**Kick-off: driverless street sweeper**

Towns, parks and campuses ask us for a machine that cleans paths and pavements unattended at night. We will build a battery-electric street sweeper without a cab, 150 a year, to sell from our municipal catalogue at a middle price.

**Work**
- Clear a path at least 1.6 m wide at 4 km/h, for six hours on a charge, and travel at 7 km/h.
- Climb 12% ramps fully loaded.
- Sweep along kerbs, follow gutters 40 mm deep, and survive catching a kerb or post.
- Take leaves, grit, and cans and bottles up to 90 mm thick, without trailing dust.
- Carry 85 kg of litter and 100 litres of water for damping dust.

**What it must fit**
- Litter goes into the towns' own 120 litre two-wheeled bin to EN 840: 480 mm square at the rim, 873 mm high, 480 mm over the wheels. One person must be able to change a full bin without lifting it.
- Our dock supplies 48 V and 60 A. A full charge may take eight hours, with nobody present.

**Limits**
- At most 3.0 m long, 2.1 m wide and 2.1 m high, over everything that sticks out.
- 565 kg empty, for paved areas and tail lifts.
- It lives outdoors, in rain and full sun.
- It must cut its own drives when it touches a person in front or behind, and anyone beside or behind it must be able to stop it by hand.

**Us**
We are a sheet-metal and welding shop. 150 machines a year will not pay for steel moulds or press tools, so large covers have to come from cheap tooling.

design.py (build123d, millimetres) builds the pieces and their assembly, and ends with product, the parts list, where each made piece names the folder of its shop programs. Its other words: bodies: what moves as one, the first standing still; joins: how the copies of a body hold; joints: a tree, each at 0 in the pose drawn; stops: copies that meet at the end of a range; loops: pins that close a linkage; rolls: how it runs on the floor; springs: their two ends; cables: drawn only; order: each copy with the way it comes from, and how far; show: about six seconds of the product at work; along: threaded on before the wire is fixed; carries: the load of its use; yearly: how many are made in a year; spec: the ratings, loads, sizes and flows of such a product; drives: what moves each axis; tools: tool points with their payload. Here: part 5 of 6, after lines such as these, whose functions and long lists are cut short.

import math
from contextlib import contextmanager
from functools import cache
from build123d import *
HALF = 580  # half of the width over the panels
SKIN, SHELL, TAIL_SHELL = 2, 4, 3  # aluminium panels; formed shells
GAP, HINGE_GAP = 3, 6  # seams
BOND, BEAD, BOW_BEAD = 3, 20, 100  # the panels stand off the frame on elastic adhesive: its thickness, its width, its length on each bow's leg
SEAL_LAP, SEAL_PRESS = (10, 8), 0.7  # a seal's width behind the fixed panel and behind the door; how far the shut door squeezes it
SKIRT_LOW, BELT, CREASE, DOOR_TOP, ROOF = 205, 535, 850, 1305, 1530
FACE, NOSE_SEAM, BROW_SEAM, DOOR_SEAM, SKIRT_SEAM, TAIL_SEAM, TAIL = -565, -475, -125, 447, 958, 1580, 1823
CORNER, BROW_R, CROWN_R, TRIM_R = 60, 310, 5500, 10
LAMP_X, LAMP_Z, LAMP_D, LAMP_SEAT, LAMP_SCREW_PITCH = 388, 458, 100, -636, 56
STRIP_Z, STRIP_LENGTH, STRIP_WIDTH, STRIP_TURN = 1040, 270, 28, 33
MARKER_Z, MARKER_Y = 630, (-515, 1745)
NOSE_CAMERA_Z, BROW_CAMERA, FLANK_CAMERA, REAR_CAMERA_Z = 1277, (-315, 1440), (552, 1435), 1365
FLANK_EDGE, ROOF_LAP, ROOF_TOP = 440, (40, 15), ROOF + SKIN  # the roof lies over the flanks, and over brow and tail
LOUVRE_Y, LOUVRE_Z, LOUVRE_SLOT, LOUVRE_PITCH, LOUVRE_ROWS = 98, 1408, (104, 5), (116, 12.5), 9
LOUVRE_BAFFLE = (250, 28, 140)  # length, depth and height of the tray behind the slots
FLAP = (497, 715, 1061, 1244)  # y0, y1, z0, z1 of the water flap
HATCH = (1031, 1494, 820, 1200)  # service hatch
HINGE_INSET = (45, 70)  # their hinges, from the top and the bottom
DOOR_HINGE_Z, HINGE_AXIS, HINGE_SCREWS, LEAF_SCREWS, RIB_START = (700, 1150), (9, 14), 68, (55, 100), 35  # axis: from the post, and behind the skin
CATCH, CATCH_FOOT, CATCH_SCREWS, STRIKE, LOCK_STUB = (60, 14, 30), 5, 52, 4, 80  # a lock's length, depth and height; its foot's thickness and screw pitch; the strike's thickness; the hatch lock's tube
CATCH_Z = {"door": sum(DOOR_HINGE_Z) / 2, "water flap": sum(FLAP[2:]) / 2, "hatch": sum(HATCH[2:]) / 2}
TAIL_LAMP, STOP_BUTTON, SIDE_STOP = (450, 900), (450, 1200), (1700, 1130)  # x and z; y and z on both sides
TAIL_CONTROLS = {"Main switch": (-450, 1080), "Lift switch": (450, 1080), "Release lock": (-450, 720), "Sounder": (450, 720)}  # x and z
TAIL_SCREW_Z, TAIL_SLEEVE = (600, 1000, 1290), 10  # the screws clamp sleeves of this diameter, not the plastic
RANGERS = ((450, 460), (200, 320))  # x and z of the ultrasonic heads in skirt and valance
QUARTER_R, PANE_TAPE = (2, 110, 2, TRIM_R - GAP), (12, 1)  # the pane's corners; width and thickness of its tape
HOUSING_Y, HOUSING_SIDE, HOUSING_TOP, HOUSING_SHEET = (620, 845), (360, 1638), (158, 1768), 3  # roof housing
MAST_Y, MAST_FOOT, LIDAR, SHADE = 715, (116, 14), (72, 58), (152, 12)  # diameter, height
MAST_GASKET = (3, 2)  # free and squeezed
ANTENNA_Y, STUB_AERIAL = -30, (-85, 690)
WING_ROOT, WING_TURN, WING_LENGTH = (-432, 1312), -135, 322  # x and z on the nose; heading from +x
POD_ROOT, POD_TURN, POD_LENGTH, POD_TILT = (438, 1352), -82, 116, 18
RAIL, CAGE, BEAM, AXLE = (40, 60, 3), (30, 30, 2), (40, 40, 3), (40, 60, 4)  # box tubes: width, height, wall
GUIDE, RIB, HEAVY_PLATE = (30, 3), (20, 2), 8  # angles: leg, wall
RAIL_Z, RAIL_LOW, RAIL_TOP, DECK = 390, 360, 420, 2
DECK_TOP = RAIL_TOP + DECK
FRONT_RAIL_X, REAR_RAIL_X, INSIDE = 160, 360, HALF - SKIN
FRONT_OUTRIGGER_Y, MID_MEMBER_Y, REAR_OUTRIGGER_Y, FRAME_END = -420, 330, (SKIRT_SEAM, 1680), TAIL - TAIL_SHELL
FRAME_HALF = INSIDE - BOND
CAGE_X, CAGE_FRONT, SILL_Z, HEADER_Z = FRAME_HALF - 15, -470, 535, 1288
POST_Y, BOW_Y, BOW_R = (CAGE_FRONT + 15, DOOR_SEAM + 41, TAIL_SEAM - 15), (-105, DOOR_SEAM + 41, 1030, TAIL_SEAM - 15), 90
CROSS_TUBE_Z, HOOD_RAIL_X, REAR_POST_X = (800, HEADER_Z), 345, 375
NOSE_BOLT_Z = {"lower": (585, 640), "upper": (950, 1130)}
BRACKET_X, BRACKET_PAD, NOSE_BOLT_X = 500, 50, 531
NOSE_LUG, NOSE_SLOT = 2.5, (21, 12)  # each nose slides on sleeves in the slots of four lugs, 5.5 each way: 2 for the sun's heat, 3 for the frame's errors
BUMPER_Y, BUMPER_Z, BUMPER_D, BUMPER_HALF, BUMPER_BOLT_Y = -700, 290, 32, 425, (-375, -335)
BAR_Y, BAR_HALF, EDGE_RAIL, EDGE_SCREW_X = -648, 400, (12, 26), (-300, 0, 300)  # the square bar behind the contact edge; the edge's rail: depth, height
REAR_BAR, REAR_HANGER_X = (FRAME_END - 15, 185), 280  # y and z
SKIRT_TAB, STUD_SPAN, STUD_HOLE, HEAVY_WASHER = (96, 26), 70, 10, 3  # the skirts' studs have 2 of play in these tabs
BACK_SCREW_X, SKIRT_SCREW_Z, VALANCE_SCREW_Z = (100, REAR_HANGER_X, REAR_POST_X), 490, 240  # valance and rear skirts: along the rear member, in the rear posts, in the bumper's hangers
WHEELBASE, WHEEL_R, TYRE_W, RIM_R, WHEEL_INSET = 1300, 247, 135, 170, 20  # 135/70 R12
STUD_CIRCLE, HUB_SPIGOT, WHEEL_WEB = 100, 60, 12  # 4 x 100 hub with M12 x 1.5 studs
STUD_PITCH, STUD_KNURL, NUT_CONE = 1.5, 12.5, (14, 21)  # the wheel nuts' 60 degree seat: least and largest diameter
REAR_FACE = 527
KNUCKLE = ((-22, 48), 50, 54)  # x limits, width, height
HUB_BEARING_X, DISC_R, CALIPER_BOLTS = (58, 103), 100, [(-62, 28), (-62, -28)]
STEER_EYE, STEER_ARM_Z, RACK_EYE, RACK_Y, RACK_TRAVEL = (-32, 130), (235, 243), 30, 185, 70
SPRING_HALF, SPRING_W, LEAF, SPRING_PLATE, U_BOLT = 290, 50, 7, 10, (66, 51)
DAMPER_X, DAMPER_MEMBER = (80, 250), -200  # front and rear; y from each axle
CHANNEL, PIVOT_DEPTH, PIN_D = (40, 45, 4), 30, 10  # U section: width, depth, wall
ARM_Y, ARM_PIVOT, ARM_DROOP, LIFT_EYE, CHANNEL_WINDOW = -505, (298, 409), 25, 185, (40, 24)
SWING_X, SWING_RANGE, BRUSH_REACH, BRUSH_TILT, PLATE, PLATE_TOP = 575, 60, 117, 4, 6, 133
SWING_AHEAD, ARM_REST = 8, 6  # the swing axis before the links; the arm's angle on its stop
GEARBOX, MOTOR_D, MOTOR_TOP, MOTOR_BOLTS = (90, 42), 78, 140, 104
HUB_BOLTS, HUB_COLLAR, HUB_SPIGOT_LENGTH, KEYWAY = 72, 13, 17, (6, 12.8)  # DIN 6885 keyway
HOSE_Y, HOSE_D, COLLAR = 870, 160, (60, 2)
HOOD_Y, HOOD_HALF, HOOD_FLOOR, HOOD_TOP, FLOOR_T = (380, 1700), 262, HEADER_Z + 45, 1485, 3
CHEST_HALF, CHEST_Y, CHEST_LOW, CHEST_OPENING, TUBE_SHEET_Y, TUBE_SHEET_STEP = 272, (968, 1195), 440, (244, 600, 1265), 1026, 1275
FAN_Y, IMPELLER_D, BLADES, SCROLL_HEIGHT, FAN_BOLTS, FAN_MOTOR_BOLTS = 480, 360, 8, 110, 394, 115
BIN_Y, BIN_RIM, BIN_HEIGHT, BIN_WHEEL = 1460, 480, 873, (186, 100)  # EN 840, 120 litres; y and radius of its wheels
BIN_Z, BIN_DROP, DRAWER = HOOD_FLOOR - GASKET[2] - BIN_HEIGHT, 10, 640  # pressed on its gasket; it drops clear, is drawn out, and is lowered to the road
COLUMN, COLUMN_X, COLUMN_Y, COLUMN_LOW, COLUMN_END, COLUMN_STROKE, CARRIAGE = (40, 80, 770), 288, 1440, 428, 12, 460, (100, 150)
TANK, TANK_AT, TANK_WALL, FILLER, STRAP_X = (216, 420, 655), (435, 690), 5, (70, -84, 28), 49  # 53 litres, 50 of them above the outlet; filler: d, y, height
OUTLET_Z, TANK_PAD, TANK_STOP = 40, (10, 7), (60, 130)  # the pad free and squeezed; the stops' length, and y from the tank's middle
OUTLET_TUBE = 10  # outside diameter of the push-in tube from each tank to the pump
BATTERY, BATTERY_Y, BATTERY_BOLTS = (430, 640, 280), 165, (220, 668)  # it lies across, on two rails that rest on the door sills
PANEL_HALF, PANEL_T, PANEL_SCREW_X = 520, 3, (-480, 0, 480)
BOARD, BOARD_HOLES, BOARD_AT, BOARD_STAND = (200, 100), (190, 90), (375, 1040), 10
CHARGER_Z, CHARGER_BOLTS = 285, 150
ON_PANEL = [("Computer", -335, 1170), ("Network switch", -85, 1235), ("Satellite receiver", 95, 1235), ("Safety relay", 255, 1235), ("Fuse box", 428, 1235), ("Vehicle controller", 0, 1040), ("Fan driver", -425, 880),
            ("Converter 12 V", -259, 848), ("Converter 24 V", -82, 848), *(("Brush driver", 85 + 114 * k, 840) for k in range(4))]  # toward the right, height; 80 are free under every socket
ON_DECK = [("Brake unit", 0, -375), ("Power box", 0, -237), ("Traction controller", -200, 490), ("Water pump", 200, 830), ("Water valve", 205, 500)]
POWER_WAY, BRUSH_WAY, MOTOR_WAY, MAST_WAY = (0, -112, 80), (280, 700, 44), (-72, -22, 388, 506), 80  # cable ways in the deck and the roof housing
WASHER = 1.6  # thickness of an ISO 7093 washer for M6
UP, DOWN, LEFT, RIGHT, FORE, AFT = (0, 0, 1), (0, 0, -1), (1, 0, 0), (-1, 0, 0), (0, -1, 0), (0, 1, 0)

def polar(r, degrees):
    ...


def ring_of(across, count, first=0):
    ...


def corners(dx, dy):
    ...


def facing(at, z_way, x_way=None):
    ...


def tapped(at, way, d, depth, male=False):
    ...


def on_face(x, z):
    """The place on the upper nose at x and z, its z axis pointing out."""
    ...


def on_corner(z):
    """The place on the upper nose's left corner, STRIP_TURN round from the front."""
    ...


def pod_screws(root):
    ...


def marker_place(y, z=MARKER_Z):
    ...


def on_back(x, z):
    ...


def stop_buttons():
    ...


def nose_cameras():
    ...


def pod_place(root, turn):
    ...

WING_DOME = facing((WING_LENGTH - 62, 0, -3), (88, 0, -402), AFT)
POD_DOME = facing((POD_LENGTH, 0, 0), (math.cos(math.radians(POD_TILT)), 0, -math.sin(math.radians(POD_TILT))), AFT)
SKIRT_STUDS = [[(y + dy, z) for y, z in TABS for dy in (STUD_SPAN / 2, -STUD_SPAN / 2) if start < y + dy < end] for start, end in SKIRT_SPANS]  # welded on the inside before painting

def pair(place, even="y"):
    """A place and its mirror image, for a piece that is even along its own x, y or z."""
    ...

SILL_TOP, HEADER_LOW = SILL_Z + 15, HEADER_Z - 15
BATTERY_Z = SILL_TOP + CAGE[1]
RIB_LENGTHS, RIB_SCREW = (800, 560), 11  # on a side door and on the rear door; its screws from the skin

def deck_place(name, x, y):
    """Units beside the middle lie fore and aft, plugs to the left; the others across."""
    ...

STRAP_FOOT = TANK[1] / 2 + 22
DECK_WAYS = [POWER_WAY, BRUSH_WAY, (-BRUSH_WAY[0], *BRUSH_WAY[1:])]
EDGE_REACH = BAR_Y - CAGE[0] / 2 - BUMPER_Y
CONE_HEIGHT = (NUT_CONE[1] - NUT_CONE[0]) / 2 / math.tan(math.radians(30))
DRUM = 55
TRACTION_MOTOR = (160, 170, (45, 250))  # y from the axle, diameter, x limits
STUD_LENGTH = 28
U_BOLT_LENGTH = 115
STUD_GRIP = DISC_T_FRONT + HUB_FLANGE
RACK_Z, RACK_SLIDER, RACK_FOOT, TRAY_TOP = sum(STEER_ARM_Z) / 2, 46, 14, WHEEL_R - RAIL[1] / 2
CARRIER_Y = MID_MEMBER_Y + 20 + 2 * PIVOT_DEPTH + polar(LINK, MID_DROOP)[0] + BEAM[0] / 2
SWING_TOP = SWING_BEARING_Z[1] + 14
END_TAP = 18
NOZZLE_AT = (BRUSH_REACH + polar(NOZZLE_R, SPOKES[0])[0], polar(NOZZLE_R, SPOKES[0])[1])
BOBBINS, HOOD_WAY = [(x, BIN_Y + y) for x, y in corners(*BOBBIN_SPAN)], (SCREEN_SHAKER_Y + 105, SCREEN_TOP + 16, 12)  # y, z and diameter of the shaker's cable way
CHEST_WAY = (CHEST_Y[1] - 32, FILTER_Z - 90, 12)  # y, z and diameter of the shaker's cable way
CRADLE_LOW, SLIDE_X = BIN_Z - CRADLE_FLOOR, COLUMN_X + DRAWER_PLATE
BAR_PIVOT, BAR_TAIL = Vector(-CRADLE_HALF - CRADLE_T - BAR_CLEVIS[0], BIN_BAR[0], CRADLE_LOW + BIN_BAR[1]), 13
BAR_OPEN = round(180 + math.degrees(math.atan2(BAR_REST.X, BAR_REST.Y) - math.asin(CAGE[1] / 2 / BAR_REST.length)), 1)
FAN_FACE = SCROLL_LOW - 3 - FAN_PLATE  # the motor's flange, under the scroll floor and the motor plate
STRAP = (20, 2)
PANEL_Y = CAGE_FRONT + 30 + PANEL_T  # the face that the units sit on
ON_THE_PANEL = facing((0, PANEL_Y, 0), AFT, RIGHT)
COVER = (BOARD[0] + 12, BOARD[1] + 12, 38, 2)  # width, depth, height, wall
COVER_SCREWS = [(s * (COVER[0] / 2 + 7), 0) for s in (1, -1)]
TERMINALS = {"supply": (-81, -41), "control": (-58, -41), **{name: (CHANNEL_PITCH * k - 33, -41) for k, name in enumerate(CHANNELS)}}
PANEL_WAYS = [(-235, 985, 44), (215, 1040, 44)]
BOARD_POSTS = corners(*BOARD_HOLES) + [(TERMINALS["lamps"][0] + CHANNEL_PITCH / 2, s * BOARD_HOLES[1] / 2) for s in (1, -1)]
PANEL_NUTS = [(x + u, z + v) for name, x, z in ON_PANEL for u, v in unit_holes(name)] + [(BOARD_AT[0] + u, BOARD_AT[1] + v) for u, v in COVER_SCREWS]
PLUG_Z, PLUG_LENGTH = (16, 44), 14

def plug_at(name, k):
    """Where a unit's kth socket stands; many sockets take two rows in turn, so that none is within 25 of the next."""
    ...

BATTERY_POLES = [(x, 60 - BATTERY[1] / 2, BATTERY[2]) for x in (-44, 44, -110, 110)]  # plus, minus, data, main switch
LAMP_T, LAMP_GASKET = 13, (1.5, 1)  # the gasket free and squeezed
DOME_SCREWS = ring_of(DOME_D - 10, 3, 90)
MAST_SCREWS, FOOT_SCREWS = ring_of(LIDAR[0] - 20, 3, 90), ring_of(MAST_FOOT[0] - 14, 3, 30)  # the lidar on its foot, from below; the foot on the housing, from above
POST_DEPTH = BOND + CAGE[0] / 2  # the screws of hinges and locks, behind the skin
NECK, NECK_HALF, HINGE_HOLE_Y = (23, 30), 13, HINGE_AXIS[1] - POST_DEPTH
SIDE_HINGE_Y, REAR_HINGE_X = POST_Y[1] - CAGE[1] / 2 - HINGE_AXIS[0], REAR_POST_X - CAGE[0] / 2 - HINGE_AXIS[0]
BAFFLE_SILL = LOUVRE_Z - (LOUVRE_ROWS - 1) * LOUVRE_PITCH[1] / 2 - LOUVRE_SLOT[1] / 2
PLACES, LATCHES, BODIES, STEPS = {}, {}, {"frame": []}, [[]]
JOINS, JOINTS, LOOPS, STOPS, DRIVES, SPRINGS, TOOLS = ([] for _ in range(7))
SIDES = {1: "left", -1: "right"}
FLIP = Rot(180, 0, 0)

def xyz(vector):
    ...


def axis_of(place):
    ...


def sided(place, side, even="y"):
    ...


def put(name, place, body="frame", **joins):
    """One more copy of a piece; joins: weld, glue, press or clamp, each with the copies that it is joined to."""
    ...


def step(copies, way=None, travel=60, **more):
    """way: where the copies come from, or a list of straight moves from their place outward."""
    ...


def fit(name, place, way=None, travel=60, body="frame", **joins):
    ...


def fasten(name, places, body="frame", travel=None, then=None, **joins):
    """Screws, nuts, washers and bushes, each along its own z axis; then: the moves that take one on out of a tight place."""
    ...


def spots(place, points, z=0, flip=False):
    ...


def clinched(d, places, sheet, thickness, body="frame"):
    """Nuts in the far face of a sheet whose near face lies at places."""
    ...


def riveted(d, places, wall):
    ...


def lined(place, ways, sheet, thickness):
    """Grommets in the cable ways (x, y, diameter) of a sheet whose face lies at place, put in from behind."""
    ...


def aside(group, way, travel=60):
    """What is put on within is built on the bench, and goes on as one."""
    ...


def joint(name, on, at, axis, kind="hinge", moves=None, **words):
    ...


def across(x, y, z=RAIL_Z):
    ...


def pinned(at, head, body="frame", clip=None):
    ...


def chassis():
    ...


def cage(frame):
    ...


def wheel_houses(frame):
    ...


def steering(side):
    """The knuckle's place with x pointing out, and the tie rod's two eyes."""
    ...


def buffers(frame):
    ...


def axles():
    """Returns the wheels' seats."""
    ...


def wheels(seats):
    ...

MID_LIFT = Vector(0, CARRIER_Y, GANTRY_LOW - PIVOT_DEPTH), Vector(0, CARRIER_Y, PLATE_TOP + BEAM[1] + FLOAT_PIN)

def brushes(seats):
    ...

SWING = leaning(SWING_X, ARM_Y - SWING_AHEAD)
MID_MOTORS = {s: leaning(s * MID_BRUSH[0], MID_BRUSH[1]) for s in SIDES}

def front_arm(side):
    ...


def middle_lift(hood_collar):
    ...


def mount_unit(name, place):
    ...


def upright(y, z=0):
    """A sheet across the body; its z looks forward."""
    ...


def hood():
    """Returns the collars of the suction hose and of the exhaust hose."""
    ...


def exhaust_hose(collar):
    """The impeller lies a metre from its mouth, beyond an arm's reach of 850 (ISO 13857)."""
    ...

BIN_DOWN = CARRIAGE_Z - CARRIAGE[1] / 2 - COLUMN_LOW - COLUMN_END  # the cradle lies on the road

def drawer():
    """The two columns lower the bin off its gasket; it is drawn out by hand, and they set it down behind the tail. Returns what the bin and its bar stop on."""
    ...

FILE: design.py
def wheeled_bin(cradle, side, forks):
    place, on_the_road = Pos(0, BIN_Y, BIN_Z), {"rear door": 90, "drawer": DRAWER, "bin lift": BIN_DOWN}
    wheeled = fit("Bin", place, AFT, 700, "bin")
    with aside("bin bar", AFT, 300):
        bar = fit("Bin bar", across(*BAR_PIVOT - (BAR_TAIL, 0, 0)), body="bin bar")
        fit("Drawer handle", facing((0, BAR_PIVOT.Y + CAGE[0] / 2, BAR_PIVOT.Z), AFT, LEFT), AFT, body="bin bar", weld=[bar])
    pinned(BAR_PIVOT, UP, "cradle", AFT)
    seat = Pos(-BAR_PIVOT.X, BAR_PIVOT.Y, BAR_PIVOT.Z + CHANNEL[0] / 2)
    pin = fit("Lock pin", seat, UP, 55, "lock pin")
    joint("lock pin", "cradle", seat.position, UP, "slide", range=[0, 55], comes_out=True, loose=True, after=on_the_road)
    joint("bin bar", "cradle", BAR_PIVOT, UP, range=[0, BAR_OPEN], holds_by="hand", after={**on_the_road, "lock pin": 55})
    joint("bin", "cradle", place.position, AFT, "slide", range=[0, 700], comes_out=True, loose=True, after={**on_the_road, "bin bar": BAR_OPEN})  # it stands between lip and bar
    ends = ("bin", 0, [wheeled, cradle]), ("lock pin", 0, [pin, forks[0]]), ("bin bar", 0, [bar, side]), ("bin bar", BAR_OPEN, [bar, forks[1]])
    STOPS.extend({"joint": name, "at": end, "between": both} for name, end, both in ends)


def tanks():
    for s, side in SIDES.items():
        place = Pos(s * TANK_AT[0], TANK_AT[1], DECK_TOP)
        with aside(f"{side} tank", [(0, 0, 163), (0, 60, 0), (s * 300, 0, 0)]):  # over the arch sill and under the side rail
            tank = fit("Water tank", place)
            fasten("Tank outlet", [place * facing((0, TANK[1] / 2, OUTLET_Z), AFT)], weld=[tank])  # spin welded
            pad = fit("Tank pad", place * Pos(0, 0, TANK[2] + TANK_PAD[0] / 2), UP)
            fasten("Tank strap", spots(place, [(STRAP_X, 0), (-STRAP_X, 0)]), travel=TANK[2] + 50, glue=[pad])  # either side of the filler
        fasten("Cap screw M6x12", spots(place, corners(2 * STRAP_X, 2 * STRAP_FOOT), STRAP[1]))
        fasten("Tank cap", [place * Pos(0, FILLER[1], TANK[2] + FILLER[2])], press=[tank])  # last, as a capped tank would be too tight a fit under the side rail


def electrics():
    for unit in ON_DECK:
        mount_unit(unit[0], deck_place(*unit))
    with aside("electrics panel", [(0, 150, 0), (0, 0, -60), (1200, 0, 0)]):
        panel = fit("Electrics panel", ON_THE_PANEL * Pos(0, 0, -PANEL_T / 2))
        clinched(5, spots(ON_THE_PANEL, PANEL_NUTS), panel, PANEL_T)
        lined(ON_THE_PANEL, PANEL_WAYS, panel, PANEL_T)
        board = ON_THE_PANEL * Pos(*BOARD_AT)
        for place in spots(board, BOARD_POSTS, -PANEL_T):
            fit("Standoff", place, FORE, 20, press=[panel])
        fit("Relay board", board * Pos(0, 0, BOARD_STAND), AFT)
        fasten("Pan screw M3x6", spots(board, BOARD_POSTS, BOARD_STAND + 1.6))
        with aside("board cover", AFT):
            cover = fit("Board cover", board)
            fit("Cable seal", board * Pos(0, -COVER[1] / 2) * Rot(90, 0, 0), FORE, 30, glue=[cover])
        fasten("Button screw M5x10", spots(board, COVER_SCREWS, 3))
        for name, *at in ON_PANEL:
            mount_unit(name, ON_THE_PANEL * Pos(*at))
    for place in spots(ON_THE_PANEL, [(x, z) for x in PANEL_SCREW_X for z in CROSS_TUBE_Z]):
        fasten("Button screw M5x16", [place], travel=100)


def battery():
    place = Pos(0, BATTERY_Y, BATTERY_Z) * Rot(0, 0, 90)
    fit("Battery", place, LEFT, 1000)  # it slides along its rails, through a side door
    fasten("Bolt M8x20", spots(place, corners(*BATTERY_BOLTS), 4))


# ---------------------------------------------------------------- body
EDGES = upright(BAR_Y - CAGE[0] / 2, BUMPER_Z), facing((0, REAR_BAR[0] + CAGE[0] / 2, REAR_BAR[1]), AFT, RIGHT)


def contact_edge(place):
    step([put("Edge rail", place), put("Contact edge", place)], axis_of(place))
    fasten("Cap screw M6x40", spots(place, [(x, 0) for x in EDGE_SCREW_X], -CAGE[0], True))


def bumpers():
    arm_x = FRONT_RAIL_X - RAIL[0] / 2 - PLATE / 2
    with aside("bumper", DOWN, 150):
        bar = fit("Bumper bar", across(-BAR_HALF, BAR_Y, BUMPER_Z))
        for s in SIDES:
            fit("Bumper arm", across(s * arm_x, 0, 0), AFT, weld=[bar])
        contact_edge(EDGES[0])
    fasten("Bolt M10x60", [facing((s * (arm_x - PLATE / 2), y, RAIL_Z), (-s, 0, 0)) for s in SIDES for y in BUMPER_BOLT_Y])
    fasten("Lock nut M10", [facing((s * (FRONT_RAIL_X + RAIL[0] / 2), y, RAIL_Z), (s, 0, 0)) for s in SIDES for y in BUMPER_BOLT_Y])
    contact_edge(EDGES[1])


def lamp(parts, place, wall):
    fit("Lamp gasket", place * Pos(0, 0, -LAMP_GASKET[0]), axis_of(place))
    step([put(part, place) for part in parts], axis_of(place))
    fasten("Button screw M4x12", spots(place, [(s * LAMP_SCREW_PITCH / 2, 0) for s in SIDES], -wall - LAMP_GASKET[1], True))


def head_lamp(side):
    return facing((side * LAMP_X, LAMP_SEAT - LAMP_GASKET[1], LAMP_Z), FORE, LEFT)


def tail_lamp(side):
    return facing((side * TAIL_LAMP[0], TAIL + LAMP_GASKET[1], TAIL_LAMP[1]), AFT, LEFT)


def sleeved(places, **way):
    """The screws clamp sleeves, and leave what lies round them free to slide."""
    for name, z in (("Tail sleeve", 0), ("Large washer M6", TAIL_SHELL), ("Button screw M6x16", TAIL_SHELL + WASHER)):
        fasten(name, [place * Pos(0, 0, z) for place in places], **way)


def nose_brackets(level):
    """They are screwed on first, so that the frame locates them while the nose is bonded. Returns their beads."""
    beads = []
    for s in SIDES:
        place = sided(Pos(0, 0, sum(NOSE_BOLT_Z[level]) / 2), s, "z")
        screws = [facing((s * NOSE_BOLT_X, CAGE_FRONT - NOSE_LUG, z), AFT) for z in NOSE_BOLT_Z[level]]
        with aside(f"{SIDES[s]} {level} nose bracket", FORE):
            bracket = fit(f"{level.title()} nose bracket", place)
            clinched(6, screws, bracket, 3)
        sleeved(screws, travel=60, then=[(s * 80, 0, 0)])
        beads.append(fit(f"{level.title()} nose bead", place, FORE, glue=[bracket]))
    return beads


PODS = (("Sensor wing", WING_ROOT, WING_TURN, WING_DOME), ("Sensor pod", POD_ROOT, POD_TURN, POD_DOME))


def noses(frame):
    """Returns the upper one."""
    for s in SIDES:
        place = upright((CAGE_FRONT + NOSE_SEAM - SEAL_PRESS) / 2, (BELT + DOOR_TOP - TRIM_R) / 2) * Pos(s * (FRAME_HALF - 5), 0)
        fit("Nose seal", place, FORE, glue=frame[s, "posts"][:1])
    beads = nose_brackets("lower")
    with aside("lower nose", FORE, 250):
        nose = fit("Lower nose", Pos(), glue=beads)
        for s in SIDES:
            lamp(("Lamp ring", "Lamp reflector"), head_lamp(s), SHELL)
        fasten("Marker", pair(marker_place(MARKER_Y[0])), glue=[nose])
    beads = nose_brackets("upper") + [fit("Crease bead", Pos(), FORE, 100, glue=[nose])]
    with aside("upper nose", FORE, 500):
        nose = fit("Upper nose", Pos(), glue=beads)
        for place in pair(on_corner(STRIP_Z)):
            step([put("Amber strip", place, glue=[nose]), put("Strip bezel", place, glue=[nose])], axis_of(place), 22)
        fasten("Camera", nose_cameras(), travel=40, glue=[nose])
        for name, root, turn, dome in PODS:
            place = pod_place(root, turn)
            with aside(name.lower(), axis_of(on_face(*root))):
                pod = fit(name, place)
                riveted(5, [screw * FLIP for screw in pod_screws(root)], pod)
                riveted(3, spots(place * dome, DOME_SCREWS), pod)
                fasten("Dome lidar", [place * dome], travel=30)
                fasten("Pan screw M3x10", spots(place * dome, DOME_SCREWS, 3))
            fasten("Button screw M5x16", [screw * Pos(0, 0, -SHELL) * FLIP for screw in pod_screws(root)])
    return nose


def roof(frame, flanks, shells):
    top = Pos(0, MAST_Y, HOUSING_TOP[1])
    seams = [fit(name, Pos(0, y, 0), UP, 1000, glue=[shell, *flanks]) for name, y, shell in zip(("Brow bead", "Tail bead"), (BROW_SEAM, TAIL_SEAM), shells)]
    tapes = [fit("Roof tape", Pos(0, y, ROOF - BOND / 2), UP, glue=[bow]) for y, bow in zip(BOW_Y, frame["bows"])]
    with aside("roof", UP):
        sheet = fit("Roof", Pos(0, 0, ROOF), glue=flanks + tapes + seams)
        with aside("roof housing", UP):
            housing = fit("Roof housing", Pos(), weld=[sheet])
            clinched(5, spots(top, FOOT_SCREWS), housing, HOUSING_SHEET)
        for y, way in ((HOUSING_Y[0] + HOUSING_SHEET / 2, FORE), (HOUSING_Y[1] - HOUSING_SHEET / 2, AFT)):
            fit("Housing end", upright(y), way, weld=[sheet, housing])
        for name, place, wall in (("Aerial", Pos(*STUB_AERIAL, HOUSING_TOP[1]), HOUSING_SHEET), ("Antenna", Pos(0, ANTENNA_Y, ROOF_TOP), SKIN)):
            fasten(name, [place])
            fasten(f"{name} nut", [place * Pos(0, 0, -wall) * FLIP])
    fit("Mast gasket", top, UP, glue=[housing])
    foot = top * Pos(0, 0, MAST_GASKET[1])
    with aside("mast", UP):  # it comes off from outside; the hole under it lets a hand reach the aerial's nut
        fit("Mast foot", foot)
        fasten("Roof lidar", [foot * Pos(0, 0, MAST_FOOT[1])])
        fasten("Cap screw M4x20", spots(foot, MAST_SCREWS, 0, True))
    fasten("Button screw M5x16", spots(foot, FOOT_SCREWS, 5))
    fasten("Sun shade", [foot * Pos(0, 0, MAST_FOOT[1] + LIDAR[1])])
    fasten("Button screw M5x20", [foot * Pos(0, 0, MAST_FOOT[1] + LIDAR[1] + SHADE[1])])

def catch(name, place, post):
    """The magnetic lock of a door or flap, on two screws."""
    screws = [place * facing((0, -POST_DEPTH, s * CATCH_SCREWS / 2), LEFT) for s in SIDES]
    riveted(6, screws, post)
    LATCHES[name] = [fit("Catch", place, Plane(place).x_dir, 20)]
    fasten("Button screw M6x16", [screw * Pos(0, 0, CATCH_FOOT) for screw in screws])


def strike(name, place, panel):
    LATCHES[name].append(fit("Strike", place, -Plane(place).y_dir, 20, name, glue=[panel]))


def hung(name, piece, place, out, wall, edge, way, heights, lock):
    """A small panel on two bonded hinges. edge: the seam on the wall's inside; way: from there along the panel."""
    way, edge = Vector(way), Vector(edge)
    along = way.cross(out)
    hinges = [facing(edge + out * 2.5 + (0, 0, z), along, way) for z in heights]
    lid = fit(piece, place, out, body=name)
    for hinge in hinges:
        unit = [put("Hinge", hinge, glue=[wall]), put("Hinge leaf", hinge, name, glue=[lid])]
        step(unit, -out, 20)
    strike(name, lock, lid)
    joint(name, "frame", hinges[0].position, along, range=[0, 90], holds_by=LATCHES[name])
    STOPS.append({"joint": name, "at": 90, "between": [unit[0], lid]})


def door(name, piece, place, out, post, foot, way, rib, length, lock):
    """A door on two concealed hinges, each screwed to the post and to a rib. foot: the hinges' axis at the ground."""
    out, way = Vector(out), Vector(way)
    hinges = [facing(Vector(foot) + (0, 0, z), way.cross(out), way) for z in DOOR_HINGE_Z]
    pads = [hinge.position + out * HINGE_AXIS[1] + (0, 0, NECK_HALF - 0.1) for hinge in hinges]
    screws = [hinge * facing((-HINGE_AXIS[0], HINGE_HOLE_Y, s * HINGE_SCREWS / 2), LEFT) for hinge in hinges for s in SIDES]
    riveted(6, screws, post)
    for hinge in hinges:
        unit = [put("Door hinge", hinge), put("Hinge arm", hinge, name)]
        step(unit, way)
    fasten("Button screw M6x16", [screw * Pos(0, 0, 4) for screw in screws])
    with aside(name, out, 120):
        skin = fit(piece, place, body=name)
        for pad in pads:
            fit(rib, facing(pad + way * (RIB_START + length / 2), Vector(UP).cross(out), -out), -out, body=name, glue=[skin])
        strike(name, lock, skin)
    fasten("Button screw M5x16", [Pos(pad + way * x - out * RIB_SCREW + (0, 0, RIB[1])) for pad in pads for x in LEAF_SCREWS], name, then=[out * -40, (0, 0, 900)])
    joint(name, "frame", hinges[0].position, axis_of(hinges[0]), range=[0, 90], holds_by=LATCHES[name])
    STOPS.append({"joint": name, "at": 90, "between": unit})
    return skin


def ranger(side, k):
    return facing((side * RANGERS[k][0], FRAME_END + SKIN, RANGERS[k][1]), AFT, LEFT)


def back_screws(points, tube):
    """Sets the rivet nuts in the frame's back face at (x, z), and returns the places of their screws."""
    places = [facing((x, FRAME_END, z), AFT) for x, z in points]
    riveted(6, places, tube)
    return [place * Pos(0, 0, SKIN) for place in places]


def skirts(frame, s):
    """Each comes off by the nuts behind it. Returns the rear one."""
    out, skin = Vector(s, 0, 0), across(s * (HALF - SKIN / 2), 0, 0)
    screws = back_screws([(s * REAR_POST_X, RAIL_Z)], frame["end"]) + back_screws([(s * REAR_POST_X, SKIRT_SCREW_Z)], frame[s, "rear post"])
    for k, (name, place) in enumerate((("Front skirt", skin), ("Middle skirt", skin), (f"{SIDES[s].title()} rear skirt", Pos()))):
        studs = [facing((s * INSIDE, y, z), -out) for y, z in SKIRT_STUDS[k]]
        with aside(f"{SIDES[s]} skirt {k + 1}", out):
            skirt = fit(name, place)
            fasten("Weld stud", studs, weld=[skirt])
        for stud in studs:
            way_out = [out * -150 if stud.position.Y < 0 else (0, 0, SKIRT_LOW - 25 - stud.position.Z)]
            fasten("Heavy washer M6", [stud * Pos(0, 0, BOND)], travel=18, then=way_out)
            fasten("Lock nut M6", [stud * Pos(0, 0, BOND + HEAVY_WASHER)], travel=18, then=way_out)
    fasten("Button screw M6x16", screws)
    fasten("Ranger", [ranger(s, 0)], travel=30, glue=[skirt])
    return skirt


def louvre_baffle(s, flank):
    place = sided(Pos(INSIDE, LOUVRE_Y, BAFFLE_SILL), s)
    with aside(f"{SIDES[s]} louvre baffle", (-s, 0, 0), 20):
        tray = fit("Louvre baffle", place, glue=[flank])
        for end in SIDES:
            fit("Baffle cheek", place * upright(end * (LOUVRE_BAFFLE[0] / 2 - 3 * SKIN)), (s, 0, 0), weld=[tray])


def body_side(frame, s):
    """Returns the flank."""
    side, out, posts = SIDES[s], Vector(s, 0, 0), frame[s, "posts"]
    skin, inner = across(s * (HALF - SKIN / 2), 0, 0), lambda y, z=0: (s * INSIDE, y, z)
    sill, _, header, *_ = frame[s, "flank"]
    locks = {}
    for name, y, way, post in (("door", POST_Y[0], AFT, posts[0]), ("water flap", POST_Y[1], AFT, posts[1]), ("hatch", POST_Y[2] - CAGE[1], FORE, frame[s, "lock stub"])):
        locks[name] = facing(inner(y + way[1] * CAGE[1] / 2, CATCH_Z[name]), Vector(way).cross(out), way)
        catch(f"{side} {name}", locks[name], post)
    fit("Door seal", across(s * (FRAME_HALF + (BOND + SEAL_PRESS) / 2), 0, 0), out, glue=[posts[0], sill, header])
    frame[s, "rear skirt"] = skirts(frame, s)
    leaf = door(f"{side} door", "Side door", skin, out, posts[1], (s * (INSIDE - HINGE_AXIS[1]), SIDE_HINGE_Y, 0), FORE, "Door rib", RIB_LENGTHS[0], locks["door"])
    tape = fit("Pane tape", Pos(s * (SKIN + PANE_TAPE[1]) / 2, 0) * skin, out, body=f"{side} door", glue=[leaf])
    fit("Quarter light", Pos(s * (SKIN + PANE_TAPE[1]), 0) * skin, out, body=f"{side} door", glue=[tape])
    beads = [fit("Flank bead", across(s * (INSIDE - BOND / 2), 0, 0), out, glue=frame[s, "flank"])]
    beads += [fit("Bow bead", across(s * (INSIDE - BOND / 2), y, DOOR_TOP + SEAL_LAP[0]), out, glue=[bow]) for y, bow in zip(BOW_Y, frame["bows"])]
    with aside(f"{side} flank", out, 200):
        flank = fit(f"{side.title()} flank", Pos(), glue=beads)
        fasten("Side camera", [facing((s * HALF, *FLANK_CAMERA), out, AFT)], travel=40, glue=[flank])
        louvre_baffle(s, flank)
        lids = (("water flap", "Water flap", "Flap seal", FLAP, FLAP[1] - HINGE_GAP / 2, FORE), ("hatch", "Service hatch", "Hatch seal", HATCH, HATCH[0] + HINGE_GAP / 2, AFT))
        for (name, piece, seal, (y0, y1, z0, z1), seam, way), dz in zip(lids, HINGE_INSET):
            hung(f"{side} {name}", piece, skin, out, flank, inner(seam), way, (z0 + dz, z1 - dz), locks[name])
            fit(seal, sided(across(INSIDE, (y0 + y1) / 2, (z0 + z1) / 2), s), -out, 20, glue=[flank])
    return flank


def tail(frame):
    """Returns its shell."""
    back = upright(FRAME_END + SKIN / 2)
    screws = back_screws([(s * x, RAIL_Z) for s in SIDES for x in BACK_SCREW_X[:2]], frame["end"])
    for s, hanger in zip(SIDES, frame["hangers"]):
        screws += back_screws([(s * REAR_HANGER_X, VALANCE_SCREW_Z)], hanger)
    with aside("valance", AFT):
        valance = fit("Rear valance", back)
        contacts = facing((0, FRAME_END + SKIN, CHARGER_Z), AFT, LEFT)
        fit("Charging contacts", contacts, AFT)
        fasten("Button screw M6x12", spots(contacts, [(s * CHARGER_BOLTS / 2, 0) for s in SIDES], -SKIN, True))
        fasten("Ranger", [ranger(s, 1) for s in SIDES], travel=30, glue=[valance])
    fasten("Button screw M6x16", screws)
    seal = fit("Rear door seal", upright(FRAME_END - (BOND - SEAL_PRESS) / 2), UP, 950, glue=[frame[s, "rear skirt"] for s in SIDES])
    lock = facing((CAGE[0] / 2 - REAR_POST_X, FRAME_END, CATCH_Z["door"]), UP, LEFT)
    catch("rear door", lock, frame[-1, "rear post"])
    door("rear door", "Rear door", back, AFT, frame[1, "rear post"], (REAR_HINGE_X, FRAME_END - HINGE_AXIS[1], 0), RIGHT, "Rear door rib", RIB_LENGTHS[1], lock)
    screws = {s: [on_back(s * REAR_POST_X, z) for z in TAIL_SCREW_Z] for s in SIDES}
    for s in SIDES:
        riveted(6, [place * Pos(0, 0, -TAIL_SHELL) for place in screws[s]], frame[s, "rear post"])
    with aside("tail", AFT, 300):
        shell = fit("Tail", Pos(), glue=[seal])
        for s in SIDES:
            lamp(["Tail lamp"], tail_lamp(s), TAIL_SHELL)
        for name, place in [*(("Stop button", place) for place in stop_buttons()), *((name, on_back(*at)) for name, at in TAIL_CONTROLS.items())]:
            fasten(name, [place], travel=45)
            fasten("Button nut", [place * Pos(0, 0, -TAIL_SHELL) * FLIP], travel=45)
        fasten("Marker", pair(marker_place(MARKER_Y[1])), glue=[shell])
        fasten("Camera", [facing((0, TAIL, REAR_CAMERA_Z), AFT)], travel=40, glue=[shell])
    sleeved([place * Pos(0, 0, -TAIL_SHELL) for place in screws[1] + screws[-1]])
    return shell


def build():
    frame = chassis()
    cage(frame)
    lined(Pos(0, 0, DECK_TOP), DECK_WAYS, frame["deck"], DECK)
    fit("Edge trim", Pos(0, 0, RAIL_TOP), DOWN, 6, press=[frame["deck"]])
    electrics()
    tanks()
    suction, exhaust = hood()
    exhaust_hose(exhaust)
    bin_stops = drawer()
    wheel_houses(frame)
    buffers(frame)
    seats = axles()
    discs = middle_lift(suction)
    bumpers()
    for side in SIDES:
        discs |= front_arm(side)
    tyres = wheels(seats)
    brushes(discs)
    battery()
    nose = noses(frame)
    flanks = [body_side(frame, side) for side in SIDES]
    wheeled_bin(*bin_stops)
    roof(frame, flanks, (nose, tail(frame)))
    return tyres


TYRES = build()


# ================================================================ harness, water and brake lines
CABLES = []
POWER, MINUS, LEAD, DATA, TUBE, PIPE = "orange rubber", "blue rubber", "black rubber", "grey rubber", "#9fc4dd rubber", "#3a3a3a rubber"
PANEL_LANE, BEHIND_PANEL, UNDER_FRAME = PANEL_Y + 92, CAGE_FRONT - 22, RAIL_LOW - 16
X, Y, Z = (lambda x: (x, None, None)), (lambda y: (None, y, None)), (lambda z: (None, None, z))


def wire(d, finish, *stations, bend=4):
    """A cable by its corners, each rounded to so many diameters. None keeps a coordinate; a body's name holds for the corners after it."""
    points, bodies, body = [], [], "frame"
    for corner in stations:
        if isinstance(corner, str):
            body = corner
        else:
            points.append(Vector([v if v is not None else tuple(points[-1])[k] for k, v in enumerate(corner)]))
            bodies.append(body)
    ways = [(b - a).normalized() for a, b in zip(points, points[1:])]
    through = [[bodies[0], xyz(points[0]), xyz(ways[0])]]
    for body, point, before, after in zip(bodies[1:], points[1:], ways, ways[1:]):
        run = bend * d * math.tan(math.radians(before.get_angle(after) / 2))
        through += [[body, xyz(point - before * run), xyz(before)], [body, xyz(point + after * run), xyz(after)]][run < 0.5:]
    CABLES.append({"d": d, "finish": finish, "through": through + [[bodies[-1], xyz(points[-1]), xyz(ways[-1])]]})


def lead(place, length=24, start=0):
    """A cable's end on the z axis of place, and its first corner."""
    return [(place * Pos(0, 0, z)).position for z in (start, start + length)]


def plug(name, k, length=24, lane=None, copy=0):
    """The kth socket of a unit; on the panel, the cable comes out to its lane."""
    points = lead(PLACES[name][copy] * facing(plug_at(name, k), FORE), length, PLUG_LENGTH)
    return points if lane is None else points + [Vector(points[1].X, PANEL_LANE + 7 * lane, points[1].Z)]


def terminal(name, lane, length=40):
    x, y = TERMINALS[name]
    points = lead(ON_THE_PANEL * Pos(*BOARD_AT) * facing((x, y, BOARD_STAND + 6), (0, y, 0)), length)
    return points + [Vector(points[1].X, PANEL_LANE + 7 * lane, points[1].Z)]


def back(points):
    return points[::-1]


def under_battery(x, z):
    """From the panel over the power box, and aft between the battery's posts."""
    return [Z(720), (x, -170, 630), (x, -70, z), Y(410)]


def along_header(side, k, lane):
    """From the tail to a lane of the panel, the kth cable of its side's bundle."""
    return [(side * (470 + 7 * (k % 5)), TAIL_SEAM + 30, HEADER_LOW - 12 - 7 * (k // 5)), Y(PANEL_LANE + 7 * lane)]


def pole(k, length):
    return back(lead(PLACES["Battery"][0] * Pos(BATTERY_POLES[k]), length, 20))


def from_tail(place, length=40):
    return lead(place * FLIP, length, 40)


def supply():
    for k, (socket, finish) in enumerate(((3, POWER), (7, MINUS))):
        wire(11, finish, *plug("Power box", socket, 46), Z(pole(k, 50)[0].Z), *pole(k, 50))
    wire(5, DATA, *plug("Vehicle controller", 18, lane=6), *pole(2, 60))
    end = pole(3, 80)
    wire(5, LEAD, *from_tail(on_back(*TAIL_CONTROLS["Main switch"])), along_header(-1, 0, 0)[0], Y(end[0].Y), Z(end[0].Z), *end)
    for k, finish, length in ((9, POWER, 54), (10, MINUS, 42)):
        end = plug("Traction controller", 15 - k, length)
        wire(10, finish, *plug("Power box", k, 42), (end[1].X, 0, 480), Y(end[1].Y - 70), *back(end))
    for k, d, name, socket, z in ((0, 11, "Fan driver", 2, 640), (1, 8, "Converter 12 V", 0, 660), (2, 8, "Converter 24 V", 0, 680), (8, 8, "Brush driver", 0, 660)):
        end = plug(name, socket, 60)
        wire(d, POWER, *plug("Power box", k, 46), Z(z), (end[0].X, end[0].Y, z), end[0])
    wire(5, LEAD, *plug("Power box", 5, 46), Z(720), Y(PANEL_LANE + 49), *back(plug("Safety relay", 1, lane=7)))
    contacts = PLACES["Charging contacts"][0] * FLIP
    wire(11, POWER, *plug("Power box", 6, 46), Z(UNDER_FRAME), (-100, 60, None), Y(FRAME_END - 200), *back(lead(contacts, 60)))
    wire(4, LEAD, *plug("Power box", 11), X(-22), Z(UNDER_FRAME - 8), (-100, 60, None), Y(FRAME_END - 200), *back(lead(contacts * Pos(9, 0), 60)))  # pilot
    wire(7, POWER, *plug("Power box", 4, 32), Z(RAIL_LOW + 20), *back(lead(Pos(90, RACK_Y + 60, RACK_Z + 96), 45)))
    for d, name, socket, lane in ((10, "Converter 24 V", 8, 12), (8, "Converter 12 V", 7, 14)):
        wire(d, LEAD, *plug(name, 1, 42, lane), *back(plug("Fuse box", socket, 42, lane)))
    branches = [(5, "Computer", 4), (5, "Network switch", 1), (5, "Satellite receiver", 0), (8, "Vehicle controller", 3), (5, "Safety relay", 0)]
    for k, (d, *end) in enumerate(branches):
        wire(d, LEAD, *plug("Fuse box", k, 4 * d + 4, k), *back(plug(*end, 4 * d + 4, k)))
    wire(7, LEAD, *plug("Fuse box", 5, 30, 4), *back(terminal("supply", 4, 48)))
    jumpers = [(("Computer", 3), ("Network switch", 0)), (("Computer", 2), ("Vehicle controller", 0)), (("Computer", 1), ("Satellite receiver", 1)), (("Vehicle controller", 12), ("Safety relay", 2)),
               (("Vehicle controller", 1), ("Fan driver", 0))]
    for k, (start, end) in enumerate(jumpers, 5):
        wire(5, DATA, *plug(*start, lane=k % 6), *back(plug(*end, lane=k % 6)))
    wire(5, DATA, *plug("Vehicle controller", 13, lane=1), *back(terminal("control", 1)))
    wire(5, DATA, *plug("Vehicle controller", 11, lane=0), *back(plug("Brush driver", 1, lane=0)))
    for k in range(3):  # a brush driver's sockets: 48 V in, CAN in, motor, CAN on, 48 V on; the last driver terminates the bus
        wire(8, POWER, *plug("Brush driver", 4, 34, copy=k), *back(plug("Brush driver", 0, 34, copy=k + 1)), bend=3.1)
        wire(5, DATA, *plug("Brush driver", 3, copy=k), *back(plug("Brush driver", 1, copy=k + 1)))


def traction():
    motor_y = WHEELBASE + TRACTION_MOTOR[0]
    def under_deck(k):
        """Through the deck, aft beside the hose, and under the cross member."""
        member = WHEELBASE + DAMPER_MEMBER
        return [*plug("Traction controller", k, 44), (MOTOR_WAY[1], None, RAIL_TOP - 16), X(218 - 18 * k), Y(member - 130), (None, member - 50, RAIL_LOW - 10)]
    for k in range(3):
        wire(9, POWER, *under_deck(k), Y(motor_y - 35))
    wire(6, DATA, *under_deck(3), Y(motor_y - 320), (None, motor_y - 270, 372), (275, motor_y - 100, None), *back(lead(Pos(275, motor_y, WHEEL_R + 65), 60)))
    end = plug("Traction controller", 4, 28)
    wire(5, DATA, *plug("Vehicle controller", 5, lane=2), *under_battery(end[1].X, 510), *back(end))
    wire(5, DATA, *plug("Vehicle controller", 7, lane=3), Z(700), (11, POWER_WAY[1] + 20, None), Z(RAIL_LOW + 32), *back(lead(Pos(60, RACK_Y + 60, RACK_Z + 96), 57)))
    wire(13, POWER, *plug("Fan driver", 1, 54), Y(PANEL_LANE + 100), Z(FAN_FACE - 240), (0, FAN_Y, None), Z(FAN_FACE - 175))
    for d, name, k, socket in ((6, "Fuse box", 6, 2), (5, "Vehicle controller", 8, 3)):
        end = plug("Brake unit", socket, 25)
        wire(d, LEAD, *plug(name, k, 26, 5), Z(620), (end[1].X, end[1].Y, 620), *back(end))
    for s, side in SIDES.items():
        knuckle, on_knuckle = f"{side} knuckle", lambda x, y, z: (steering(s)[0] * Pos(x, y, s * z)).position
        wire(5, PIPE, *plug("Brake unit", 5 if s > 0 else 0), Z(UNDER_FRAME), Y(-240), X(s * 196), Y(-90), (s * 275, 10, 330), knuckle, on_knuckle(0, -45, 70), on_knuckle(10, -100, 20), on_knuckle(KNUCKLE[0][1], -100, 20))
        wire(5, PIPE, *plug("Brake unit", 4 if s > 0 else 1), Z(UNDER_FRAME + 8), (s * 42, -100, None), (s * 122, 60, None), Y(400), (s * 100, 600, None), Y(WHEELBASE - 200), (s * 122, WHEELBASE - 75, None),
             (s * 300, WHEELBASE + 75, 275), X(s * (REAR_FACE - DRUM - 6)))


def brush_lines():
    for k, (s, side) in enumerate(SIDES.items()):
        carrier, arm = f"{side} carrier", f"{side} arm"
        swing = lambda x, y, z: sided(SWING * Pos(x, y, z), s).position
        on_arm = lambda x, y, z: sided(SWING * Rot(0, 0, ARM_REST) * Pos(x, y, z), s).position
        def down_the_links(lane):
            y = ARM_Y - 36 - 9 * lane
            return [(s * (268 - 9 * lane), CAGE_FRONT + 60, 600 + 9 * lane), Y(y), Z(350 - 9 * lane), (s * 410, y, 290 - 9 * lane), carrier, (s * 490, y, 350 - 9 * lane), (s * 550, y, 345 - 9 * lane)]
        wire(7, LEAD, *plug("Brush driver", 2, 130, copy=3 * k), *down_the_links(1), arm, on_arm(30, 0, 150), on_arm(42, 0, 105), on_arm(BRUSH_REACH - MOTOR_D / 2, 0, 105))
        wire(4, LEAD, *plug("Vehicle controller", 2 + 8 * k, lane=3), Z(700), *down_the_links(0), swing(0, 0, SWING_TOP + 50), swing(0, 0, SWING_TOP + 16))
        wire(6, TUBE, *plug("Water valve", 1 - k, 27), Z(522 + 12 * k), (s * 134, 400, None), Y(0), (s * 175, -90, None), Y(-300), *down_the_links(2), arm, on_arm(50, -80, 110), on_arm(*NOZZLE_AT, 75), on_arm(*NOZZLE_AT, 20))
        end = lead(PLACES["Actuator"][k + 1] * Pos(0, 58, 180), 30)
        wire(5, LEAD, *plug("Vehicle controller", 4 + 5 * k, lane=4), Z(720), (end[1].X, CAGE_FRONT + 45, 640), Z(end[1].Z), f"{side} lift actuator", *back(end))
        wire(7, LEAD, *plug("Brush driver", 2, copy=1 + k, length=30, lane=2), *under_battery(s * 100, 500)[1:], (s * 130, 600, 540), (s * BRUSH_WAY[0], BRUSH_WAY[1] + 6, 500), Z(330), (s * 330, 750, 280),
             f"{side} middle arm", *back(lead(MID_MOTORS[s] * Rot(0, 0, s * 30) * facing((0, MOTOR_D / 2, 105), AFT), 150)))
    wire(5, LEAD, *plug("Vehicle controller", 6, lane=6), *under_battery(60, 530), Y(CARRIER_Y + 112), "middle lift actuator", (0, None, MID_LIFT[0].Z - 46), Y(CARRIER_Y + 88))
    wire(4, LEAD, *plug("Vehicle controller", 16, lane=5), *under_battery(88, 500), (118, 600, 540), (BRUSH_WAY[0] - 10, BRUSH_WAY[1] - 4, 500), Z(330), "middle carrier", (200, 740, 250),
         "flap lift actuator", *back(lead(PLACES["Flap actuator"][0] * Pos(0, 35, 108), 30)))


def water():
    outlets = {s: lead(facing((s * TANK_AT[0], TANK_AT[1] + TANK[1] / 2 + 22, DECK_TOP + OUTLET_Z), AFT), 42) for s in SIDES}
    end = plug("Water pump", 3, 42)
    wire(OUTLET_TUBE, TUBE, *outlets[1], X(end[1].X), *back(end))
    end = plug("Water pump", 4, 42)
    wire(OUTLET_TUBE, TUBE, *outlets[-1], X(-365), (-305, HOSE_Y + 115, DECK_TOP + 8), X(end[1].X + 12), *back(end))  # under the chest
    for d, finish, socket, length, z in ((8, TUBE, 0, 34, 550), (4, LEAD, 2, 24, 565)):
        start, end = plug("Water pump", socket, length), plug("Water valve", 3 - socket // 2, length)
        wire(d, finish, *start, Z(z), (255, CARRIER_Y + 60, None), Y(CARRIER_Y - 50), (end[1].X, end[1].Y, None), *back(end))
    end = plug("Water pump", 1)
    wire(5, LEAD, *terminal("pump", 8), *under_battery(76, 535), (end[1].X - 60, end[1].Y - 60, 575), (end[1].X, end[1].Y, None), *back(end))
    end = plug("Filter shaker", 0)
    wire(5, LEAD, *terminal("shaker", 2), (HOOD_RAIL_X + 30, -200, HEADER_LOW - 20), Y(CHEST_WAY[0]), Z(CHEST_WAY[1]), X(end[1].X), *back(end))
    end = plug("Screen shaker", 0, 150)  # its loop lets the screen come down far enough to be unplugged
    wire(5, LEAD, *terminal("shaker", 3), (HOOD_RAIL_X + 38, -200, HEADER_LOW - 20), Y(HOOD_WAY[0]), Z(HOOD_WAY[1]), X(70), Y(end[1].Y), *back(end))


def bin_lines():
    for k, s in enumerate(SIDES):
        end = lead(PLACES["Lift column"][k] * Pos(-COLUMN[0] / 2, 0, COLUMN[2]), 26, PLUG_LENGTH)
        x = s * (SLIDE_X + 27)  # a coiled length hangs beside the column, and follows the drawer
        wire(6, LEAD, *plug("Vehicle controller", 17 + 4 * k, 26, 8), (s * 400, -200, HEADER_LOW - 20), Y(CHEST_Y[1] - 100), (x, CHEST_Y[1] + 50, None), Z(700), "drawer", (end[1].X, COLUMN_Y - 90, None), Z(end[1].Z), *back(end))
    wire(4, LEAD, *from_tail(on_back(*TAIL_CONTROLS["Lift switch"])), *along_header(1, 0, 9), *back(plug("Vehicle controller", 19, lane=9)))


def through_panel(way, lane, k):
    """From the nose through one of the panel's two cable ways."""
    x, z = PANEL_WAYS[way][:2]
    u, v = polar(11, 60 * k)
    return [(u - x, BEHIND_PANEL - 6 * (k % 3), z + v), Y(PANEL_LANE + 7 * lane)]


def sensors():
    switch = lambda k, lane: back(plug("Network switch", k, lane=lane))
    under_roof = lambda x, z, lane: [(x, None, z), Y(PANEL_LANE + 7 * lane)]
    wire(5, DATA, *lead(on_face(0, NOSE_CAMERA_Z) * FLIP, 22, 30), *through_panel(0, 0, 0), *switch(2, 0))
    for k, (_, root, turn, dome) in enumerate(PODS):
        start, way = lead(pod_place(root, turn) * dome * FLIP, 17, 22), lead(on_face(root[0], root[1] - 12) * Pos(0, 0, 18) * FLIP, 48)
        wire(4, DATA, *start, *way, *through_panel(1 - k, 2 + k, 1), *switch(8 - 5 * k, 2 + k))
    wire(6, DATA, (0, MAST_Y, HOUSING_TOP[1] + MAST_GASKET[1] + MAST_FOOT[1]), Z(HOOD_TOP + 22), X(400), *under_roof(400, 1440, 6), *back(plug("Network switch", 4, 26, 6)))
    wire(4, LEAD, (*STUB_AERIAL, HOUSING_TOP[1] - 12), Z(HOOD_TOP + 22), X(412), *under_roof(412, 1440, 1), *back(plug("Computer", 0, lane=1)))
    wire(4, LEAD, (0, ANTENNA_Y, ROOF_TOP - 16), Z(1460), Y(PANEL_LANE + 14), *back(plug("Satellite receiver", 2, lane=2)))
    wire(5, DATA, *lead(facing((0, TAIL, REAR_CAMERA_Z), FORE), 24, 30), *under_roof(424, 1440, 5), *switch(6, 5))
    for k, s in enumerate(SIDES):
        wire(5, DATA, *lead(facing((s * HALF, *FLANK_CAMERA), (-s, 0, 0)), 30, 30), Y(PANEL_LANE + 28), Z(1200), *switch(5 + 2 * k, 4))
        wire(5, DATA, *lead(nose_cameras()[1 + k] * FLIP, 60, 30), Z(1360), Y(PANEL_LANE + 77 + 7 * k), Z(plug("Network switch", 0)[1].Z), *switch(9 + k, 11 + k))
    heads = [ranger(1, 0), ranger(1, 1), ranger(-1, 1), ranger(-1, 0)]  # a chain on one bus
    into, out_of = ([lead(head * Pos(x, 0) * FLIP, 45, 24) for head in heads] for x in (4, -4))
    wire(4, DATA, *into[0], (490, 1720, 600), *along_header(1, 1, 10), *back(plug("Vehicle controller", 20, lane=10)))
    for start, end in zip(out_of, into[1:]):
        corner = [(max(start[1].X, end[1].X, key=abs), None, RANGERS[1][1])] if start[1].Z != end[1].Z else []
        wire(4, DATA, *start, *corner, *back(end))


def stop_circuit():
    for k, (place, s) in enumerate(zip(stop_buttons(), (1, -1, -1))):
        wire(5, LEAD, *from_tail(place), *along_header(s, 2 - k // 2, 5), *back(plug("Safety relay", 3 + k, lane=5)))
    behind, *_, left = stop_buttons()
    wire(5, LEAD, *from_tail(left), *back(from_tail(behind * Pos(6, 0))))  # the left side's button is in series with the left one behind
    front, rear = (lead(edge * Pos(s * (BAR_HALF + 6), 0, EDGE_REACH) * FLIP, 80, BUMPER_D / 2) for edge, s in zip(EDGES, (-1, 1)))
    wire(4, LEAD, *front, (-200, ARM_Y - 65, BUMPER_Z), Z(600), Y(PANEL_LANE + 42), *back(plug("Safety relay", 6, lane=6)))
    wire(4, LEAD, *rear, (-490, 1720, 300), Z(600), *along_header(-1, 3, 8), *back(plug("Safety relay", 7, lane=8)))


def lamps():
    for k, (s, side) in enumerate(SIDES.items()):
        head, rear = head_lamp(s) * FLIP, spots(tail_lamp(s) * FLIP, ring_of(7, 4))
        markers = [lead(sided(marker_place(y), s) * FLIP, 20, 12) for y in MARKER_Y]
        wire(4, LEAD, *lead(head * Pos(2.5, 0), 30), (s * 150, -570, 700), (s * 150, BEHIND_PANEL - 20, 900), *through_panel(1, 3 + k, 2 + k), *back(terminal("lamps", 3 + k)))
        wire(4, LEAD, *lead(head * Pos(-2.5, 0), 40), (s * 530, -575, 520), *back(markers[0]))
        wire(4, LEAD, *lead(sided(on_corner(STRIP_Z), s) * FLIP, 26), Z(NOSE_BOLT_Z["upper"][1] + 45), X(s * 460), *through_panel(1, k, 4 + k), *back(terminal(f"{side} strip", k)))
        for n, channel in enumerate(("lamps", "brake lamps", f"{side} strip")):
            wire(4, LEAD, *lead(rear[n], 50 + 6 * n), *along_header(s, 5 + n, 6 + n), *back(terminal(channel, 6 + n)))
        wire(4, LEAD, *lead(rear[3], 30), *back(markers[1]))
    wire(4, LEAD, *from_tail(on_back(*TAIL_CONTROLS["Sounder"])), *along_header(1, 3, 9), *back(terminal("sounder", 9)))


def door_locks():
    """One chain down each side, under the header; the right one ends at the rear door. The key pulls the right door's lock and the rear one by Bowden cables."""
    socket = lambda lock, x: lead(lock * facing((x, -STRIKE - CATCH[1], 0), FORE), 35)
    height = HEADER_LOW - 30
    for k, s in enumerate(SIDES):
        locks = sorted((place for place in PLACES["Catch"] if s * place.position.X > 0), key=lambda place: place.position.Y)
        start = plug("Vehicle controller", 14 + k, lane=7 + k)
        for lock in locks:
            near, far = socket(lock, 26), socket(lock, 14)
            way = [Z(770), X(near[1].X), Y(near[1].Y)] if lock is locks[0] else [Z(height), (near[1].X, near[1].Y, height)]
            wire(4, LEAD, *start, *way, *back(near))
            start = far
    key, (front, rear) = on_back(*TAIL_CONTROLS["Release lock"]), (socket(lock, 40) for lock in (locks[0], locks[-1]))
    wire(5, PIPE, *from_tail(key * Pos(4, 0), 30), X(rear[1].X), *back(rear))
    wire(5, PIPE, *from_tail(key * Pos(-4, 0), 50), (front[1].X, TAIL_SEAM, HEADER_LOW - 45), Y(front[1].Y + 120), (None, front[1].Y, front[1].Z + 60), *back(front))


for harness in (supply, traction, brush_lines, water, bin_lines, sensors, stop_circuit, lamps, door_locks):
    harness()


# ================================================================ parts list
STEEL, STAINLESS, ALUMINIUM = "mild steel S235", "stainless steel 304", "aluminium 5052-H32"
STRONG_STEEL, DISC_STEEL = "structural steel S355", "stainless steel 420"
WHITE, BLACK, DARK, GREY = "white paint", "#1b1c1e paint", "#33373c paint", "#6d747b paint"
MADE = [
    (STEEL, BLACK, "Middle member, Front rail, Rear rail, Nose member, Rear member, Front cross member, Rear cross member, Front outrigger, Rear outrigger, Spring hanger, Deck, Tank bearer, Tank stop, "
                   "Gantry post, Gantry beam, Sill stub, Sill, Arch sill, Skirt post, Side rail, Tail sill, Front post, Side post, Corner post, Rear post, Cross tube, Hood rail, Hood outrigger, Actuator stub, Roof bow, "
                   "Battery rail, Battery post, Bumper hanger, Skirt tab, Nose lug, Lock stub, Slide bracket, Drawer side, Drawer tie, "
                   "Axle beam, Spring pad, Rack tray, Fork plate, Knuckle, Steering arm, Caliper bracket, Carrier tube, Lift cheek, Mouth beam, Crush tube, Motor plate, Brush arm, Brush lug, Upper nose bracket, Lower nose bracket"),
    (STEEL, DARK, "Clevis, Link channel, Link, Float cheek, Guard, Bumper bar, Bumper arm"),
    (STEEL, "zinc steel", "Hub spacer, Hub washer, Hanger sleeve, Swing spacer"),
    (STRONG_STEEL, BLACK, "Spindle, Spring plate"),
    (STRONG_STEEL, DARK, "Swing lug, Buffer tab, Swing arm, Stop pin, Spring peg"),
    (DISC_STEEL, DISC_STEEL, "Brake disc"),
    ("steel C45", "zinc steel", "Kingpin, Front hub, Swing shaft, Drive hub"),
    ("spring steel", "blackened steel", "Left arm spring, Right arm spring"),
    ("phosphor bronze", "phosphor bronze", "Link bush"),
    (STAINLESS, STAINLESS, "Mouth top, Mouth wall, Clamp strip, Collar, Flap blade, Flap lever, Flap lug, Tank strap"),
    (ALUMINIUM, WHITE, "Left flank, Right flank, Roof, Roof housing, Housing end, Side door, Water flap, Service hatch, Rear door"),
    (ALUMINIUM, DARK, "Front skirt, Middle skirt, Left rear skirt, Right rear skirt, Rear valance"),
    (ALUMINIUM, BLACK, "Front wheel house, Rear wheel house, Front house wall, Rear house wall, Louvre baffle, Baffle cheek"),
    (ALUMINIUM, "aluminium", "Electrics panel, Impeller disc, Impeller blade, Impeller shroud, Hood floor, Hood cover, Hood end, Hood bulkhead, Partition, Duct side, Duct end, Leaf screen, Deflector, Scroll, Scroll floor, Scroll end, "
                             "Fan plate, Chest shell, Chest floor, Chest frame, Chest lid, Tube sheet, Filter clamp, Dust pan, Pan front, Pan plate, Exhaust baffle, Cradle, Cradle side"),
    ("aluminium 6063-T6", "aluminium", "Door rib, Rear door rib, Hood collar, Bin bar, Bar clevis, Drawer handle, Pan hook"),
    ("aluminium 6061-T6", GREY, "Swing housing"),
    ("acetal (POM)", "white plastic", "Mast foot, Sun shade"),
    ("acrylic", "#26282b plastic", "Quarter light"),
    ("ASA", BLACK, "Upper nose"),
    ("ASA", DARK, "Lower nose"),
    ("ASA", WHITE, "Tail"),
    ("PA6", BLACK, "Sensor wing, Sensor pod"),
    ("PA12", "grey plastic", "Board cover"),
    ("HDPE", "white plastic", "Water tank"),
    ("rubber EPDM", "black rubber", "Mouth skirt, Mouth flap, Wear liner"),
    ("foam", "black foam", "Bin gasket, Lid gasket, Pan gasket, Mast gasket, Silencer pad, Tank pad, Cable seal"),
    ("FR4", "green plastic", "Relay board"),
]
STANDARD = {"Cap screw": "ISO4762", "Button screw": "ISO7380", "Pan screw": "ISO7045", "Bolt": "ISO4017", "Lock nut": "ISO7040", "Washer": "ISO7089", "Clinch nut": "CLINCH"}
ODD_SIZES = {"E-clip": "DIN6799 8", "Magnet": "MAGNET 10x3", "Standoff": "STANDOFF M3x13", "Aerial nut": "ISO4035 M10"}


def holes_in(points, z, way, d, depth):
    return [tapped((x, y, z), way, d, depth) for x, y in points]


def fine(male, d, pitch, start, end):
    return [{"male": male, "d": d, "pitch": pitch, "from": [0, 0, start], "to": [0, 0, end]}]


TRANSAXLE = "transaxle with motor 48 V 3 kW, 28:1, differential, encoder, parking brake and drum brakes, 4 x 100 hubs"
STEERING = "steering servo motor 48 V 400 W with rack and pinion, worm 17:1, with driver and angle sensor, stroke 140"
ACTUATOR = "linear actuator 24 V 60 W 1000 N, stroke 150, self-locking, with end switches and potentiometer, IP65"
GEAR_MOTOR = "brushless gear motor 48 V 100 W 25:1 with Hall sensors, IP65"

FAN_MOTOR = "brushless motor 48 V 2 kW 3500 rpm with Hall sensors, flange FT115"
WHEEL, TRACK_ROD, BRUSH = "alloy wheel 12 x 4.0 PCD 100 with tyre 135/70 R12", "tie rod 258 with two M10 ball joints", "side brush 460, polypropylene"
ROLLER, HEAD_LAMP, HINGE = "polyurethane wheel 100 x 30 with axle sleeve", "LED head lamp 100 with light ring, 24 V 15 W", "stainless butt hinge 60 x 50 with 90 degree stop and hold-open detent"
DOOR_HINGE = "stainless concealed swan-neck hinge with 90 degree stop and hold-open detent, 40 N m"
FLAP_ACTUATOR, FLAP_HINGE = "linear actuator 24 V 25 W 150 N, stroke 60, self-locking, with end switches, IP66", "stainless weld-on hinge 60"
RAIL_SLIDE = "telescopic ball-bearing slide 76 x 19 x 800, travel 640, 2200 N a pair, locking shut and open"
LIFT_COLUMN = "linear actuator in a guide column, 24 V 60 W 1000 N, stroke 460, self-locking, with Hall sensors and end switches, IP65"
INDICATOR = "LED indicator strip 270 with bezel, 24 V 5 W, self-adhesive"
EDGE = "safety contact edge 850 with aluminium rail, two break contacts, 24 V, IP67"
HOSE = "wire-reinforced polyurethane suction hose 160 with cuffs"
ADHESIVE, DOOR_SEAL = "elastic polyurethane adhesive and sealant, a bead 3 thick on primer", "self-adhesive hollow EPDM door seal, 30 N/m"
LAMP_THREADS = holes_in([(s * LAMP_SCREW_PITCH / 2, 0) for s in SIDES], 0, UP, 4, 9.5)
end_thread = lambda seat: [tapped((0, 0, seat - HUB_SPIGOT_LENGTH + 0.5), UP, 8, END_TAP)]
BOUGHT = {  # what it is, material, finish, grams, threads
    "Transaxle": (TRANSAXLE, "steel", DARK, 44000),
    "Half shaft": (TRANSAXLE, "steel", "steel", 5500, [{**tapped((x, y, 0), UP, 12, STUD_LENGTH, True), "pitch": STUD_PITCH} for x, y in ring_of(STUD_CIRCLE, 4, 45)]),
    "Wheel stud": ("knurled wheel stud M12x1.5 x 42, grade 10.9", "steel", "zinc steel", 50, fine(True, 12, STUD_PITCH, -STUD_GRIP, -STUD_GRIP - STUD_LENGTH)),
    "Wheel nut": ("wheel nut M12x1.5 with 60 degree cone seat", "steel", "zinc steel", 22, fine(False, 12, STUD_PITCH, -CONE_HEIGHT, 13)),
    "Rim": (WHEEL, "aluminium", "aluminium", 3800),
    "Tyre": (WHEEL, "rubber", "black rubber", 4200),
    "Leaf spring": ("leaf spring 580 x 50, three leaves, M8 centre bolt with a 14 mm dowel head, 300 kg", "spring steel", BLACK, 3300),
    "U-bolt": ("square U-bolt M10 41 x 115", "steel", "zinc steel", 170, [tapped((0, s * U_BOLT[1] / 2, U_BOLT_LENGTH), DOWN, 10, 45, True) for s in SIDES]),
    "Bump stop": ("rubber buffer 40 x 30 with M8 stud", "rubber", "black rubber", 60, [tapped((0, 0, 0), DOWN, 8, 13, True)]),
    "Damper": ("hydraulic damper 175 between 10 mm eyes", "steel", BLACK, 600),
    "Caliper": ("hydraulic brake caliper for a 200 x 4 disc", "aluminium", DARK, 900, [tapped((KNUCKLE[0][1], y, z), LEFT, 8, 16) for y, z in CALIPER_BOLTS]),
